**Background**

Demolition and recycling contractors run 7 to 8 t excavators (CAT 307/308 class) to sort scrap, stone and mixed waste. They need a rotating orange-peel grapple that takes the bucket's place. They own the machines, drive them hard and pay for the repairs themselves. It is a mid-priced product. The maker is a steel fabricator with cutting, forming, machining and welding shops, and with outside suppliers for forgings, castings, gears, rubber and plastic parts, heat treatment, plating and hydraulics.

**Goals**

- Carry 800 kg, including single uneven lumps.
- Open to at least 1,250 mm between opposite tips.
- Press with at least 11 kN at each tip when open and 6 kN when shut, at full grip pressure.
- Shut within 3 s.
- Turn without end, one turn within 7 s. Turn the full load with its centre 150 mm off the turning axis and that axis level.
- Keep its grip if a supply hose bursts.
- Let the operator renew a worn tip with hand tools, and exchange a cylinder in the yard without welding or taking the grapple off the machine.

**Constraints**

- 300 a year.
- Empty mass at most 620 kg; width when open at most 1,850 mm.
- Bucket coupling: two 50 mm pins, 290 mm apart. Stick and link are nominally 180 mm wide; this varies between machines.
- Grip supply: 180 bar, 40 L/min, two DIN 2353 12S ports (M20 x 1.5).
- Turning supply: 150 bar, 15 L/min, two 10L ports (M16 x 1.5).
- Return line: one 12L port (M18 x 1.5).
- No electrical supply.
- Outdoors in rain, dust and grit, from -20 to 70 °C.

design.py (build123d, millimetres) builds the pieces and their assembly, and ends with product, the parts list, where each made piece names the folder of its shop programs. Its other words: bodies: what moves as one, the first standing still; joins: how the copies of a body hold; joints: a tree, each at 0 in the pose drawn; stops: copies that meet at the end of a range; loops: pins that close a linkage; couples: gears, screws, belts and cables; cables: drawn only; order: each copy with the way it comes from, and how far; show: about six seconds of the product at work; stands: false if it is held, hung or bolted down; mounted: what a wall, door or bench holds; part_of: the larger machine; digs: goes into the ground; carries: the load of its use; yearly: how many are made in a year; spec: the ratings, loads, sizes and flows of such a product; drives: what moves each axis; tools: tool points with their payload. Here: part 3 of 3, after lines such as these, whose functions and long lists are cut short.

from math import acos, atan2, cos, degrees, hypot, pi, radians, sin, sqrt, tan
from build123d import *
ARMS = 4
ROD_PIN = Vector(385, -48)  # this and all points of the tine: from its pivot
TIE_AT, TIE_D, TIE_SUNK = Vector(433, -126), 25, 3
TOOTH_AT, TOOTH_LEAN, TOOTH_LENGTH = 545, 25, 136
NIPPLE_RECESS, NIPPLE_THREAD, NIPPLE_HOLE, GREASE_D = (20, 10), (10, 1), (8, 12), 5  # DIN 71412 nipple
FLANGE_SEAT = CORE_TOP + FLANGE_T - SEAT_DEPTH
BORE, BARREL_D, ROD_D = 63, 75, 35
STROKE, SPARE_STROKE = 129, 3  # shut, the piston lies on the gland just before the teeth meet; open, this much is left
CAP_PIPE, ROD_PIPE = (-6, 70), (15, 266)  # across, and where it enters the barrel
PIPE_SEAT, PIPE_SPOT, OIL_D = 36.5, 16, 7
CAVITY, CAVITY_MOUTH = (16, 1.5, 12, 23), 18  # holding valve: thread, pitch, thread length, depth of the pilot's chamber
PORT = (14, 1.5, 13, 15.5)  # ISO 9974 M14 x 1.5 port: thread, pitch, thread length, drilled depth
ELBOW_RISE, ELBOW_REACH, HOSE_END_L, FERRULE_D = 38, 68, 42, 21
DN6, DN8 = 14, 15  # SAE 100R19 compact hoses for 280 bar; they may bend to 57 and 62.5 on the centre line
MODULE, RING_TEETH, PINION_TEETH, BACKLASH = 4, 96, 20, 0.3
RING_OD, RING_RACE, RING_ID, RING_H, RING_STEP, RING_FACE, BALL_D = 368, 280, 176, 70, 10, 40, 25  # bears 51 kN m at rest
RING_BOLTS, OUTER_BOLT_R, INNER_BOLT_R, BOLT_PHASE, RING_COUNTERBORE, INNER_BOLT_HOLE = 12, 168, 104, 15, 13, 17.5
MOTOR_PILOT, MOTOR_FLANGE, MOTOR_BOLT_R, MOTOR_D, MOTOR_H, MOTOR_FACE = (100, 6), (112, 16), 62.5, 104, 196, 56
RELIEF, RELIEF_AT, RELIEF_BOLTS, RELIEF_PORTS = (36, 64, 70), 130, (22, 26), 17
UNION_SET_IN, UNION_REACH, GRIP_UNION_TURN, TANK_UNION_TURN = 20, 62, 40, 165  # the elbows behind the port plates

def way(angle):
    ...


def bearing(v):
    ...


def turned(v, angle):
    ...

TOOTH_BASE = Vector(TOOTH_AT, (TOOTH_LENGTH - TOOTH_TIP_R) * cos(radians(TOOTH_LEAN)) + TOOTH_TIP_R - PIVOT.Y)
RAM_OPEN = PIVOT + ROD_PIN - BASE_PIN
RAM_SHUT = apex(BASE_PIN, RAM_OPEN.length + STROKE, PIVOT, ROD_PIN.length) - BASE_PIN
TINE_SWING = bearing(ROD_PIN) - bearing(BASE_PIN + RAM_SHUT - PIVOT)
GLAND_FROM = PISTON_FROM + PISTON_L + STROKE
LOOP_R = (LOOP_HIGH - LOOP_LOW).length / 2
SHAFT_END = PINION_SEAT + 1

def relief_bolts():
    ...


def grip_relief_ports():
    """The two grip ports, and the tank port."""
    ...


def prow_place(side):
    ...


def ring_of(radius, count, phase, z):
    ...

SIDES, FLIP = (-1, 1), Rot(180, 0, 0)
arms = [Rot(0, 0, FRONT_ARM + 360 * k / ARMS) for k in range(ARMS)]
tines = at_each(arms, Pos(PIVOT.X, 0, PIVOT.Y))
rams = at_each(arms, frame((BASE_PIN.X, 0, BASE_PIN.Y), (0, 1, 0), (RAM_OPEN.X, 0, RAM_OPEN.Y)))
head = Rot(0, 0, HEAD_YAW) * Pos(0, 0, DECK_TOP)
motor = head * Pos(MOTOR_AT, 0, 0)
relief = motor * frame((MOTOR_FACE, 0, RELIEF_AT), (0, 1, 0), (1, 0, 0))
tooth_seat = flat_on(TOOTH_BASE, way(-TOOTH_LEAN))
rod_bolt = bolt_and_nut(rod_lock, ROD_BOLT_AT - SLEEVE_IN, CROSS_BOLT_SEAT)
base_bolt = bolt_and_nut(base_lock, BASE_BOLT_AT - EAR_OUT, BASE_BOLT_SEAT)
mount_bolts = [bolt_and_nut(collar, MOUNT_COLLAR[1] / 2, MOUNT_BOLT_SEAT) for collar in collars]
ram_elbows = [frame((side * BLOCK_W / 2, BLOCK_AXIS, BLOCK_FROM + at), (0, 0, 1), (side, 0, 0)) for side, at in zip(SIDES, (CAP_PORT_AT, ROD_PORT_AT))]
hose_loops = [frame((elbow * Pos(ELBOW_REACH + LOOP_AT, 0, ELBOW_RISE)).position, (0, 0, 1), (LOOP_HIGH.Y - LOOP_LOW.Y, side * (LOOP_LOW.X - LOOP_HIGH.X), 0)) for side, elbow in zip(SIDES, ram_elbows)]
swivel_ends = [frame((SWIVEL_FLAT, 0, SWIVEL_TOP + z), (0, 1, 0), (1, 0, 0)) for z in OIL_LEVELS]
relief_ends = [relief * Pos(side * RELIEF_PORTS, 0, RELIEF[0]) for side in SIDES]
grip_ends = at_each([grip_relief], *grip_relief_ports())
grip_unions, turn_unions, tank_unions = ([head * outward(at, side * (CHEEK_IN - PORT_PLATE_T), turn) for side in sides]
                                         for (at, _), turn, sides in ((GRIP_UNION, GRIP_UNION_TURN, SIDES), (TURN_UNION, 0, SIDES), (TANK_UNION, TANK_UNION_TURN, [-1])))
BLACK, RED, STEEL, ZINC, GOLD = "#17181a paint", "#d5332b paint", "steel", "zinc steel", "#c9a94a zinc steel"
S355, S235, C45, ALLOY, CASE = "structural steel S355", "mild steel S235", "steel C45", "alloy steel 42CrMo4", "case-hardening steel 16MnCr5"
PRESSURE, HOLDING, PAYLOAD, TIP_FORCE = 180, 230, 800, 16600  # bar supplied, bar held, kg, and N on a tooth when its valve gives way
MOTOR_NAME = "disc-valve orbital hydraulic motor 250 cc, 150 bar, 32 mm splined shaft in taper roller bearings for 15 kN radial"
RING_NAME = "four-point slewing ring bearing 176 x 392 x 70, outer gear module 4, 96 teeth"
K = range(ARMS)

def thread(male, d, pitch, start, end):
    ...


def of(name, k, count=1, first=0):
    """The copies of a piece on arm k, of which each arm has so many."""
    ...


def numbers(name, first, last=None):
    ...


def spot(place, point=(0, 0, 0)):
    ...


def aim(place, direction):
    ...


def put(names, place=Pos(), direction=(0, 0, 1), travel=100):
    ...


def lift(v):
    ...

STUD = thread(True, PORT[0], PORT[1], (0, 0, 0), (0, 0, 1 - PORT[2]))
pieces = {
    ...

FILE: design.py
    "Back-up ring": {"bought": "scarf-cut back-up ring 57.4 x 63 x 1.4", "material": "PTFE", "finish": "white plastic", "grams": 2, "flexible": True},
    "Guide ring": {"bought": "split piston guide ring 63 x 60 x 8", "material": "acetal (POM)", "finish": "white plastic", "grams": 3, "flexible": True},
    "Tooth pin": {"bought": "spring pin ISO 8752 12 x 50", "material": "spring steel", "finish": BLACK, "grams": 28},
    "Ring washer": {"bought": "hardened washer EN 14399-5 17 x 30 x 4", "material": C45, "finish": ZINC, "grams": 15},
    "Grease nipple": {"bought": "grease nipple DIN 71412 A M10x1", "material": S235, "finish": "blackened steel", "grams": 6, "threads": [thread(True, *NIPPLE_THREAD, (0, 0, 0), (0, 0, -5))]},
    "Hose end": {"bought": "crimped hose end with stud M14x1.5, 350 bar", "material": S235, "finish": ZINC, "grams": 90, "threads": [STUD]},
    "Hose elbow": {"bought": "stud adaptor M14x1.5 with swivel elbow and crimped hose end DN6, 350 bar", "material": S235, "finish": BLACK, "grams": 210, "threads": [STUD]},
    "Swivel hose end": {"bought": "stud adaptor M14x1.5 with swivel nut and crimped hose end DN6, 350 bar", "material": S235, "finish": BLACK, "grams": 140, "threads": [STUD]},
    "Grip union": {"bought": "bulkhead elbow DIN 2353 12S M20x1.5 with hose end DN8, 400 bar", "material": S235, "finish": GOLD, "grams": 270, "threads": [thread(True, 20, 1.5, (0, 0, 0), (0, 0, 34))]},
    "Tank union": {"bought": "bulkhead elbow DIN 2353 12L M18x1.5 with hose end DN6, 315 bar", "material": S235, "finish": GOLD, "grams": 240, "threads": [thread(True, 18, 1.5, (0, 0, 0), (0, 0, 34))]},
    "Tank union nut": {"bought": "bulkhead lock nut DIN 80705 M18x1.5", "material": S235, "finish": GOLD, "grams": 27, "threads": [thread(False, 18, 1.5, (0, 0, 0), (0, 0, 9))]},
    "Turn union": {"bought": "bulkhead hose end DIN 2353 10L M16x1.5, 315 bar", "material": S235, "finish": GOLD, "grams": 130, "threads": [thread(True, 16, 1.5, (0, 0, 0), (0, 0, 34))]},
    "Holding valve": {"bought": "counterbalance valve cartridge M16x1.5, spring vented to the air, pilot 4 : 1, set to 230 bar", "material": S235, "finish": BLACK, "grams": 70, "threads": [thread(True, *CAVITY[:2], (0, 0, 0), (0, 0, 1 - CAVITY[2]))]},
    "Relief valve": {"bought": "crossover relief valve block, set to 150 bar", "material": S235, "finish": ZINC, "grams": 1200,
                     "threads": [thread(False, *PORT[:2], (side * RELIEF_PORTS, 0, RELIEF[0]), (side * RELIEF_PORTS, 0, RELIEF[0] - PORT[2])) for side in SIDES]},
    "Grip relief valve": {"bought": "dual relief valve block with make-up checks and tank port, set to 200 bar", "material": S235, "finish": ZINC, "grams": 1650,
                          "threads": [thread(False, *PORT[:2], spot(p), spot(p, (0, 0, -PORT[2]))) for p in grip_relief_ports()]},
    "Slew motor": {"bought": MOTOR_NAME, "material": "cast iron", "finish": BLACK, "grams": 11200,
                   "threads": [thread(False, 8, 1.25, (MOTOR_FACE, y, RELIEF_AT + z), (MOTOR_FACE - 16, y, RELIEF_AT + z)) for y, z in relief_bolts()]},
    "Motor shaft": {"bought": MOTOR_NAME, "material": ALLOY, "finish": STEEL, "grams": 470, "threads": [thread(False, 10, 1.5, (0, 0, SHAFT_END), (0, 0, SHAFT_END + 22))]},
    "Slewing ring gear": {"bought": RING_NAME, "material": ALLOY, "finish": BLACK, "grams": 20800},
    "Slewing ring inner race": {"bought": RING_NAME, "material": ALLOY, "finish": STEEL, "grams": 18300,
                                "threads": [thread(False, 16, 2, spot(p), spot(p, (0, 0, -32))) for p in ring_of(INNER_BOLT_R, RING_BOLTS, BOLT_PHASE, RING_H)]},
}

bodies = {
    "head": [],
    "body": ["Floor plate-1", "Body flange-1", "Slewing ring gear-1", "Lower ring seal-1", "Swivel sleeve-1", *numbers("Rotary seal", 1, 4), *numbers("Screw M10, thread lock", 1, 4),
             *numbers("Outer ring screw, thread lock", 1, RING_BOLTS), *numbers("Lock nut M8", ARMS + 1, 2 * ARMS),
             *[c for name in ("Ear plate", "Cross ear plate", "Swivel guide ring") for c in numbers(name, 1, 2)],
             *[c for name in ("Pivot bush", "Swivel hose end") for c in numbers(name, 1, 2 * ARMS)],
             *[c for name in ("Ear boss", "Locking boss", "Pivot hub", "Base pin", "Base pin bolt") for c in numbers(name, 1, ARMS)]],
    "pinion": ["Motor shaft-1", "Pinion-1", "Pinion washer-1", "Pinion screw, thread lock-1"],
}
joints = [
    {"name": "slew", "type": "hinge", "on": "head", "moves": "body", "at": [0, 0, FLANGE_SEAT + RING_H / 2], "axis": [0, 0, 1]},
    {"name": "pinion", "type": "hinge", "on": "head", "moves": "pinion", "at": spot(motor), "axis": [0, 0, 1]},
]
# 250 cc at 110 bar gives 370 N m, and 500 N m at the relief valve's 150 bar; 4.8 : 1; 15 L/min turns the grapple at 11 rpm.
# At 500 N m the pinion presses sideways with 13.3 kN, and the spline's flanks bear 85 MPa.
drives = [{"joint": "slew", "by": ["Slew motor-1", "Motor shaft-1"], "rated": 1650, "peak": 2250, "speed": 65}]
flows = [{"of": "hydraulic oil", "bar": PRESSURE, "bore": OIL_D - 1, "in": spot(feed, (0, 0, HOSE_END_L - 3)), "out": spot(arms[0] * end, (0, 0, ELBOW_REACH - 3))}
         for feed, end in zip(grip_ends, swivel_ends)]
joins, loops, stops, cables, order, arm_steps, hub_steps = [], [], [], [], [], [], []
HOSE = {"finish": "black rubber"}
RAM_HOSE_BEND = Vector(205, 795), -55, 30  # where a ram hose turns down behind the base eye: place, heading, across


def weld(*pairs):
    """MAG fillet and bevel welds."""
    joins.extend([a, b, "weld"] for a, b in pairs)

for k, arm, tine, ram in zip(K, arms, tines, rams):
    n = k + 1
    tine_one = ("Shell", "Cross plate", "Rib", "Left prow plate", "Right prow plate", "Rod sleeve", "Locking sleeve", "Tie bar", "Stop bar", "Adaptor", "Tooth", "Tooth pin",
                "Pivot pin", "Pin flag", "Flag spacer", "Flag bolt", "Rod pin", "Rod pin bolt", "Lock nut M8", "Lock nut M10")
    sides, longs, pads, bosses, gussets, hub_bushes, pin_nipples, elbows, wraps, guides = (of(name, k, 2) for name in (
        "Side plate", "Long doubler", "Pin doubler", "Pivot boss", "Gusset", "Pivot bush", "Grease nipple", "Hose elbow", "Hose guard", "Guide ring"))
    ears = numbers("Cross ear plate" if k % 2 else "Ear plate", 1, 2)[::1 if k < ARMS / 2 else -1]
    eye_bushes, eye_nipples = of("Eye bush", k, 4), of("Grease nipple", k, 2, 2 * ARMS)
    sleeves, prows, ear_bosses = [f"Locking sleeve-{n}", f"Rod sleeve-{n}"], [f"Left prow plate-{n}", f"Right prow plate-{n}"], [f"Locking boss-{n}", f"Ear boss-{n}"]
    bodies[f"tine {n}"] = [f"{name}-{n}" for name in tine_one] + sides + longs + pads + bosses + gussets + pin_nipples
    bodies[f"barrel {n}"] = [f"{name}-{n}" for name in ("Barrel", "End cap", "Base eye", "Valve block", "Cap pipe", "Rod pipe", "Holding valve", "Gland", "Gland O-ring", "Back-up ring", "Rod seal", "Wiper")] + elbows + wraps + eye_bushes[:2] + eye_nipples[:1]
    bodies[f"rod {n}"] = [f"{name}-{n}" for name in ("Piston rod", "Rod eye", "Piston", "Piston seal", "Piston O-ring", "Piston nut")] + guides + eye_bushes[2:] + eye_nipples[1:]

    across = aim(arm, (0, 1, 0))
    joints += [
        {"name": f"cylinder {n}", "type": "hinge", "on": "body", "moves": f"barrel {n}", "at": spot(ram), "axis": across, "range": [0, round(bearing(RAM_OPEN) - bearing(RAM_SHUT), 2)]},
        {"name": f"ram {n}", "type": "slide", "on": f"barrel {n}", "moves": f"rod {n}", "at": spot(ram, (0, 0, GLAND_FROM)), "axis": aim(ram, (0, 0, 1)), "range": [0, STROKE]},
        {"name": f"tine {n}", "type": "hinge", "on": "body", "moves": f"tine {n}", "at": spot(tine), "axis": across, "range": [0, round(TINE_SWING, 2)]},
    ]
    loops.append({"between": [f"rod {n}", f"tine {n}"], "at": spot(tine, lift(ROD_PIN)), "axis": across})
    stops += [{"joint": f"tine {n}", "at": 0, "between": [f"Stop bar-{n}", ears[0]]}, {"joint": f"ram {n}", "at": STROKE, "between": [f"Piston-{n}", f"Gland-{n}"]}]
    # A 63 mm bore pushes 50 kN at 160 bar and 56 kN at 180, on a lever of 186 mm open and 97 mm shut; 40 L/min closes all four in 2.4 s.
    drives.append({"joint": f"ram {n}", "by": [f"Barrel-{n}", f"Piston-{n}"], "rated": 50000, "peak": 56000, "speed": 53, "brake": True})
    flows += [{"of": "hydraulic oil", "bar": PRESSURE, "bore": OIL_D - 1, "in": spot(ram * elbow, (ELBOW_REACH - 3, 0, ELBOW_RISE)), "out": spot(ram, (0, BORE / 2 - 2, pipe[1]))}
              for elbow, pipe in zip(ram_elbows, (CAP_PIPE, ROD_PIPE))]

    shell, cross, rib, adaptor, tie, stop = (f"{name}-{n}" for name in ("Shell", "Cross plate", "Rib", "Adaptor", "Tie bar", "Stop bar"))
    weld((adaptor, shell), (cross, shell), (stop, shell), (rib, shell), (rib, cross), (rib, adaptor), (f"Pivot pin-{n}", f"Pin flag-{n}"))
    for i in (0, 1):
        weld((sides[i], shell), (sides[i], cross), (prows[i], sides[i]), (prows[i], rib), (prows[i], shell), (prows[i], adaptor), (bosses[i], sides[i]), (longs[i], sides[i]), (pads[i], sides[i]),
             (sleeves[i], pads[i]), (sleeves[i], sides[i]), (tie, sides[i]), (stop, sides[i]), (gussets[i], sleeves[i]), (gussets[i], tie), (gussets[i], sides[i]),
             (ear_bosses[i], ears[i]), (f"Pivot hub-{n}", ears[i]))
        joins += [[hub_bushes[i], f"Pivot hub-{n}", "press"], [eye_bushes[i], f"Base eye-{n}", "press"], [eye_bushes[2 + i], f"Rod eye-{n}", "press"], [wraps[i], elbows[i], "clamp"]]
    weld(*[(f"{a}-{n}", f"{b}-{n}") for a, b in (("End cap", "Barrel"), ("Base eye", "End cap"), ("Valve block", "Barrel"), ("Rod eye", "Piston rod"),
                                                  ("Cap pipe", "Valve block"), ("Rod pipe", "Valve block"), ("Cap pipe", "Barrel"), ("Rod pipe", "Barrel"))])
    joins.append([f"Tooth pin-{n}", adaptor, "press"])  # a slotted spring pin, 12.5 when free; it is drawn as driven in

    def both(names, travel):
        return [put(name, arm, (0, side, 0), travel) for name, side in zip(names, SIDES)]

    def cross_bolt(names, places, frame_):
        return [put(name, frame_ * place, (0, 0, 1), travel) for name, place, travel in zip(names, places, (90, 20))]

    down, back = (0, 0, -1), lift(-way(90 - TOOTH_LEAN))
    # A weldment is drilled and honed in line and painted after its last seam, before anything is pressed, pinned or screwed to it; only the putting together is listed
    order += [
        {"group": f"tine {n}", "steps": [
            {"put": [shell]}, put(adaptor, arm, (1, 0, -0.2)), put(cross, arm, (0.3, 0, 1), 300), put(rib, arm, (1, 0, 0.2), 150), put(stop), *both(sides, 150),
            *[put(prow, tine * prow_place(side), travel=150) for prow, side in zip(prows, SIDES)],
            *both(bosses, 40), *both(longs, 40), *both(pads, 40), *both(sleeves, 130), put(tie, arm, (0, 1, 0), 230),
            put(gussets, arm, lift(turned(TIE_AT - ROD_PIN, 90)), 200), put(f"Tooth-{n}", arm, back, 70), put(f"Tooth pin-{n}", arm, (0, 1, 0), 70),
            put(f"Flag bolt-{n}", arm, (0, 1, 0), 60)]},
        {"group": f"pivot pin {n}", "steps": [{"put": [f"Pivot pin-{n}"]}, put(f"Pin flag-{n}", arm, (0, -1, 0), 20), *both(pin_nipples, 30)]},
        {"group": f"valve {n}", "steps": [{"put": [f"Valve block-{n}"]}, put(f"Cap pipe-{n}", ram, down, 20), put(f"Rod pipe-{n}", ram, travel=20)]},
        {"group": f"gland {n}", "steps": [{"put": [f"Gland-{n}"]}, put(f"Back-up ring-{n}", ram, down, 30), put(f"Gland O-ring-{n}", ram, down, 30), put(f"Rod seal-{n}", ram, travel=30), put(f"Wiper-{n}", ram, travel=20)]},
        {"group": f"piston {n}", "steps": [{"put": [f"Piston-{n}"]}, put(f"Piston O-ring-{n}", ram, travel=30), put(f"Piston seal-{n}", ram, travel=30), put(guides[0], ram, down, 20), put(guides[1], ram, travel=20)]},
        {"group": f"rod {n}", "steps": [
            {"put": [f"Piston rod-{n}"]}, put(f"Rod eye-{n}", ram, travel=20), *both(eye_bushes[2:], 40), put(eye_nipples[1], ram, (0, 1, 0), 20),
            put(f"@gland {n}", ram, down, 300), put(f"@piston {n}", ram, down, 80), put(f"Piston nut-{n}", ram, down, 40)]},
        {"group": f"cylinder {n}", "steps": [  # the barrel is honed once block and pipes are on, and the gland takes thread lock; neither is a step here
            {"put": [f"Barrel-{n}"]}, put(f"@valve {n}", ram, (0, 1, 0), 30), put(f"End cap-{n}", ram, down, 20), put(f"Base eye-{n}", ram, down, 30), *both(eye_bushes[:2], 40),
            put(eye_nipples[0], ram, (0, 1, 0), 20), put(f"Holding valve-{n}", ram, travel=50), *both(elbows, 20), put(f"@rod {n}", ram, travel=280)]},
    ]
    hub_steps += [put(f"Pivot hub-{n}", arm, (0, 1, 0), 180), *both(ear_bosses, 40)]
    arm_steps += [
        put(of("Swivel hose end", k, 2), arm, (1, 0, 0), 280), *both(hub_bushes, 60), put(f"@tine {n}", arm, (1, 0, -0.4), 250), put(f"Flag spacer-{n}", arm, (0, -1, 0), 40),
        put(f"@pivot pin {n}", arm, (0, -1, 0), 260), put(f"Lock nut M10-{n}", arm, (0, -1, 0), 25), put(f"@cylinder {n}", ram, (0, 1, 0.5), 250),
        put(f"Base pin-{n}", arm, (0, 1, 0), 220), *cross_bolt([f"Base pin bolt-{n}", f"Lock nut M8-{ARMS + n}"], base_bolt, arm),
        put(f"Rod pin-{n}", arm, (0, 1, 0), 290), *cross_bolt([f"Rod pin bolt-{n}", f"Lock nut M8-{n}"], rod_bolt, tine), {"put": wraps, "in_place": "wound"}]

    # Two DN6 hoses, 680 and 660 long between their ferrules, drop from the swivel, run under the barrel and loop up to their elbows.
    # A loop rolls freely, from a radius of 86 with the tine open to 61 shut. Here it keeps its place on the barrel at 70
    at, heading, aside = RAM_HOSE_BEND
    for side, end, elbow, loop in zip(SIDES, swivel_ends, ram_elbows, hose_loops):
        cables.append({**HOSE, "d": DN6, "through": [
            ["body", spot(arm * end, (0, 0, ELBOW_REACH)), aim(arm, (1, 0, 0))], ["body", spot(arm, (at.X, side * aside, at.Y)), aim(arm, lift(way(heading)))],
            *[[f"barrel {n}", spot(ram * loop, Vector(0, LOOP_R) + way(angle) * LOOP_R), aim(ram * loop, way(angle - 90))] for angle in range(90, -91, -30)],
            [f"barrel {n}", spot(ram * elbow, (ELBOW_REACH, 0, ELBOW_RISE)), aim(ram, down)]]})

core, cheeks, port_plates = numbers("Ear plate", 1, 2) + numbers("Cross ear plate", 1, 2), numbers("Head cheek", 1, 2), ["Tank port plate-1", "Port plate-1"]
weld(*[(a, b) for a in core[:2] for b in core[2:]], *[(plate, other) for plate in core for other in ("Floor plate-1", "Body flange-1")])
weld(*[(other, "Deck plate-1") for other in ("Bridge plate-1", "Back wall-1", "Motor guard-1", "Gear skirt-1")], ("Skirt floor-1", "Gear skirt-1"), ("Clamp block-1", cheeks[1]))
for i, cheek in enumerate(cheeks):
    weld(*[(cheek, other) for other in ("Deck plate-1", "Bridge plate-1", "Back wall-1", "Motor guard-1", port_plates[i], *of("Mount boss", i, 2))])
    joins += [[spacer, pin, "rests"] for spacer, pin in zip(of("Mount spacer", i, 2), numbers("Mount pin", 1, 2))]  # the stick keeps them apart
joins += [["Type plate-1", "Head cheek-1", "glue"], ["Centre seal-1", "Bridge plate-1", "press"], ["Access plug-1", "Bridge plate-1", "press"]]

# Supplies, from the excavator's spool valves; there is nothing electric on board. The ports face out through the cheeks' windows.
#   Grip, 180 bar, 40 L/min: two 12S unions > DN8 hoses > grip relief valve > swivel spindle > two ring grooves > eight DN6 hoses > holding valves > cylinders.
#   Turn, 150 bar, 15 L/min: two 10L unions > DN8 hoses > crossover relief valve > slew motor.
#   Tank: grip relief valve > DN6 hose > 12L union.
#   Stop: the centred spools shut both circuits; the holding valves keep the grip, the relief valve brakes the slew.
#   Overload: a holding valve opens at 230 bar whatever its line holds, as its spring is vented; the grip relief valve passes that oil
#   at 200 bar to the rod sides, and what they can't take to the tank.
GRIP_HOSE, TURN_HOSE, TANK_HOSE = [(147, 22, 71), (185, 47, 126), (154, 86, 173)], [(-51, 36, 125)], [(-134, 12, 59), (-173, -28, 78), (-161, -80, 94)]  # in the head's frame
ELBOW_TIP, STRAIGHT_TIP = ((UNION_REACH, 0, -UNION_SET_IN), (-1, 0, 0)), ((0, 0, -HOSE_END_L), (0, 0, 1))


def head_hose(d, end, course, side, union, tip):
    """From a hose end through the points of a course, mirrored to one side, into a union."""
    points = [Vector(p) for p in (spot(end, (0, 0, HOSE_END_L)), *[spot(head, (x, side * y, z)) for x, y, z in course], spot(union, tip[0]))]
    headings = [aim(end, (0, 0, 1)), *[aim(Pos(), b - a) for a, b in zip(points, points[2:])], aim(union, tip[1])]
    cables.append({**HOSE, "d": d, "through": [["head", spot(Pos(point)), heading] for point, heading in zip(points, headings)]})


for i, side in enumerate(SIDES):  # their tightest bends: 63, 66 and 58
    head_hose(DN8, grip_ends[i], GRIP_HOSE, side, grip_unions[i], ELBOW_TIP)
    head_hose(DN8, relief_ends[i], TURN_HOSE, side, turn_unions[i], STRAIGHT_TIP)
head_hose(DN6, grip_ends[2], TANK_HOSE, 1, tank_unions[0], ELBOW_TIP)


def round_the_bosses(names, *moves):
    """These are lowered between the mount bosses, and then moved outward to their places."""
    return {"put": names, "path": [*[list(move) for move in moves], [0, 0, 300]]}


def union_and_nut(name, k, place):
    return [round_the_bosses([f"{name}-{k}"], Vector(aim(place, (0, 0, -1))) * 55), put(f"{name} nut-{k}", place, travel=60)]


DOWN = (0, 0, -1)
order += [
    {"group": "body", "steps": [{"put": ["Floor plate-1"]}, put(core[:2]), put(core[2:], travel=320), put("Body flange-1"), *hub_steps]},
    {"group": "swivel", "steps": [
        {"put": ["Swivel sleeve-1"]}, put("Rotary seal-2", travel=50), put("Swivel guide ring-1", travel=40), put("Rotary seal-1", travel=20),
        put("Rotary seal-3", direction=DOWN, travel=60), put("Rotary seal-4", direction=DOWN, travel=30), put("Swivel guide ring-2", direction=DOWN, travel=20),
        put("Swivel spindle-1", travel=130), put("Swivel retainer-1", direction=DOWN, travel=20), put(numbers("Retainer screw, thread lock", 1, 2), direction=DOWN, travel=30)]},
    {"group": "slewing ring", "steps": [{"put": ["Slewing ring gear-1", "Slewing ring inner race-1"]}, put("Ring seal-1", travel=30), put("Lower ring seal-1", direction=DOWN, travel=30)]},
    {"group": "head", "steps": [
        {"put": ["Deck plate-1"]}, put(cheeks), put("Bridge plate-1", travel=350), *[put(of("Mount boss", i, 2) + [port_plates[i]], head, (0, -side, 0), 30) for i, side in enumerate(SIDES)],
        put("Back wall-1", head, (1, 0, 0.3), 150), put("Motor guard-1", head, (-1, 0, 0.2)), put("Clamp block-1", head, (0, 1, 0), 20),
        put("Gear skirt-1", direction=DOWN), put("Skirt floor-1", direction=DOWN, travel=20), put("Centre seal-1", direction=DOWN)]},
    {"group": "slew drive", "steps": [
        {"put": ["Slew motor-1", "Motor shaft-1"]}, put("Pinion-1", direction=DOWN, travel=60), put("Pinion washer-1", direction=DOWN, travel=20),
        put("Pinion screw, thread lock-1", direction=DOWN, travel=35), put("Relief valve-1", relief, travel=20), put(numbers("Valve screw", 1, 4), relief, travel=60), put(numbers("Hose end", 1, 2), relief, travel=20)]},
    {"group": "grip relief", "steps": [{"put": ["Grip relief valve-1"]}, *[put(name, end, travel=20) for name, end in zip(numbers("Hose end", 3, 5), grip_ends)]]},
    {"put": ["@body"]}, put("@swivel", travel=150), put(numbers("Screw M10, thread lock", 1, 4), travel=130), put("@slewing ring", travel=150), put(numbers("Outer ring screw, thread lock", 1, RING_BOLTS)),
    *arm_steps,
    put("@head", travel=150),
    *[round_the_bosses(of(name, i, RING_BOLTS // 2), (0, 0, 70), Vector(aim(head, (0, side, 0))) * 15) for name in ("Ring washer", "Inner ring screw, thread lock") for i, side in enumerate(SIDES)],
    put([*numbers("Grease nipple", 4 * ARMS + 1, 4 * ARMS + 3), "Access plug-1"], travel=350), put("Swivel cover-1", travel=350), put(numbers("Screw M10, thread lock", 5, 6), travel=350),
    put(numbers("Spindle O-ring", 1, 2), travel=350), put("@grip relief", travel=350), put(numbers("Grip valve screw", 1, 2), travel=350),
    put("@slew drive", travel=400), put(numbers("Motor screw, thread lock", 1, 4), travel=250),
    *union_and_nut("Tank union", 1, tank_unions[0]),
    *[step for i in (0, 1) for name, places in (("Turn union", turn_unions), ("Grip union", grip_unions)) for step in union_and_nut(name, i + 1, places[i])],
    put("Type plate-1", head, (0, -1, 0), 20), put(numbers("Mount spacer", 1, 4), travel=120), put(numbers("Pin washer", 1, 2), head, (0, 1, 0), 20),
    put(numbers("Mount pin", 1, 2), head, (0, 1, 0), 380), put(numbers("Pin collar", 1, 2), head, (0, -1, 0), 50),
    put(numbers("Collar bolt", 1, 2), head * mount_bolts[0][0], travel=90), put(numbers("Lock nut M10", ARMS + 1, ARMS + 2), head * mount_bolts[0][1], travel=25),
]

product = {
    "name": "Rotating four-tine orange-peel grapple for a 7 to 8 t excavator",
    "yearly": 300,
    "part_of": "excavator",
    "stands": False,
    "mounted": numbers("Mount pin", 1, 2),
    "digs": [c for name in ("Tooth", "Tooth pin", "Adaptor", "Shell", "Rib", "Left prow plate", "Right prow plate") for c in numbers(name, 1, ARMS)],
    "pieces": pieces,
    "bodies": bodies,
    "joins": joins,
    "joints": joints,
    "loops": loops,
    "stops": stops,
    "couples": [{"follows": "pinion", "drive": "slew", "ratio": -RING_TEETH / PINION_TEETH, "between": ["Pinion-1", "Slewing ring gear-1"]}],
    "drives": drives,
    "tools": [{"on": f"Tooth-{k + 1}", "at": spot(tines[k] * tooth_seat, (0, 0, -TOOTH_LENGTH)), "payload_kg": PAYLOAD / ARMS} for k in K],
    "carries": [{"on": numbers("Shell", 1, ARMS), "newtons": PAYLOAD * 10}],
    "cables": cables,
    "order": order,
    "show": [
        {"move": {"slew": 45}, "seconds": 1},
        {"move": {f"ram {k + 1}": STROKE for k in K}, "seconds": 2},
        {"move": {"slew": 180}, "seconds": 2},
        {"move": {f"ram {k + 1}": 0 for k in K}, "seconds": 1.5},
    ],
    "spec": {
        "grams": 486000,
        "use": "vehicle, outdoor",
        "celsius": [-20, 70],
        "flows": flows,
        "mates": [["Grip union-1", "M20x1.5"], ["Turn union-1", "M16x1.5"], ["Tank union-1", "M18x1.5"]],
        "loads": [*[{"in": f"Barrel-{k + 1}", "bar": HOLDING} for k in K], {"in": "Swivel sleeve-1", "bar": PRESSURE},
                  {"on": "Tooth-1", "newtons": TIP_FORCE, "way": aim(arms[0], lift(turned(TOOTH_BASE, 90))), "at": spot(tines[0] * tooth_seat, (0, 0, 10 - TOOTH_LENGTH))}],
    },
}
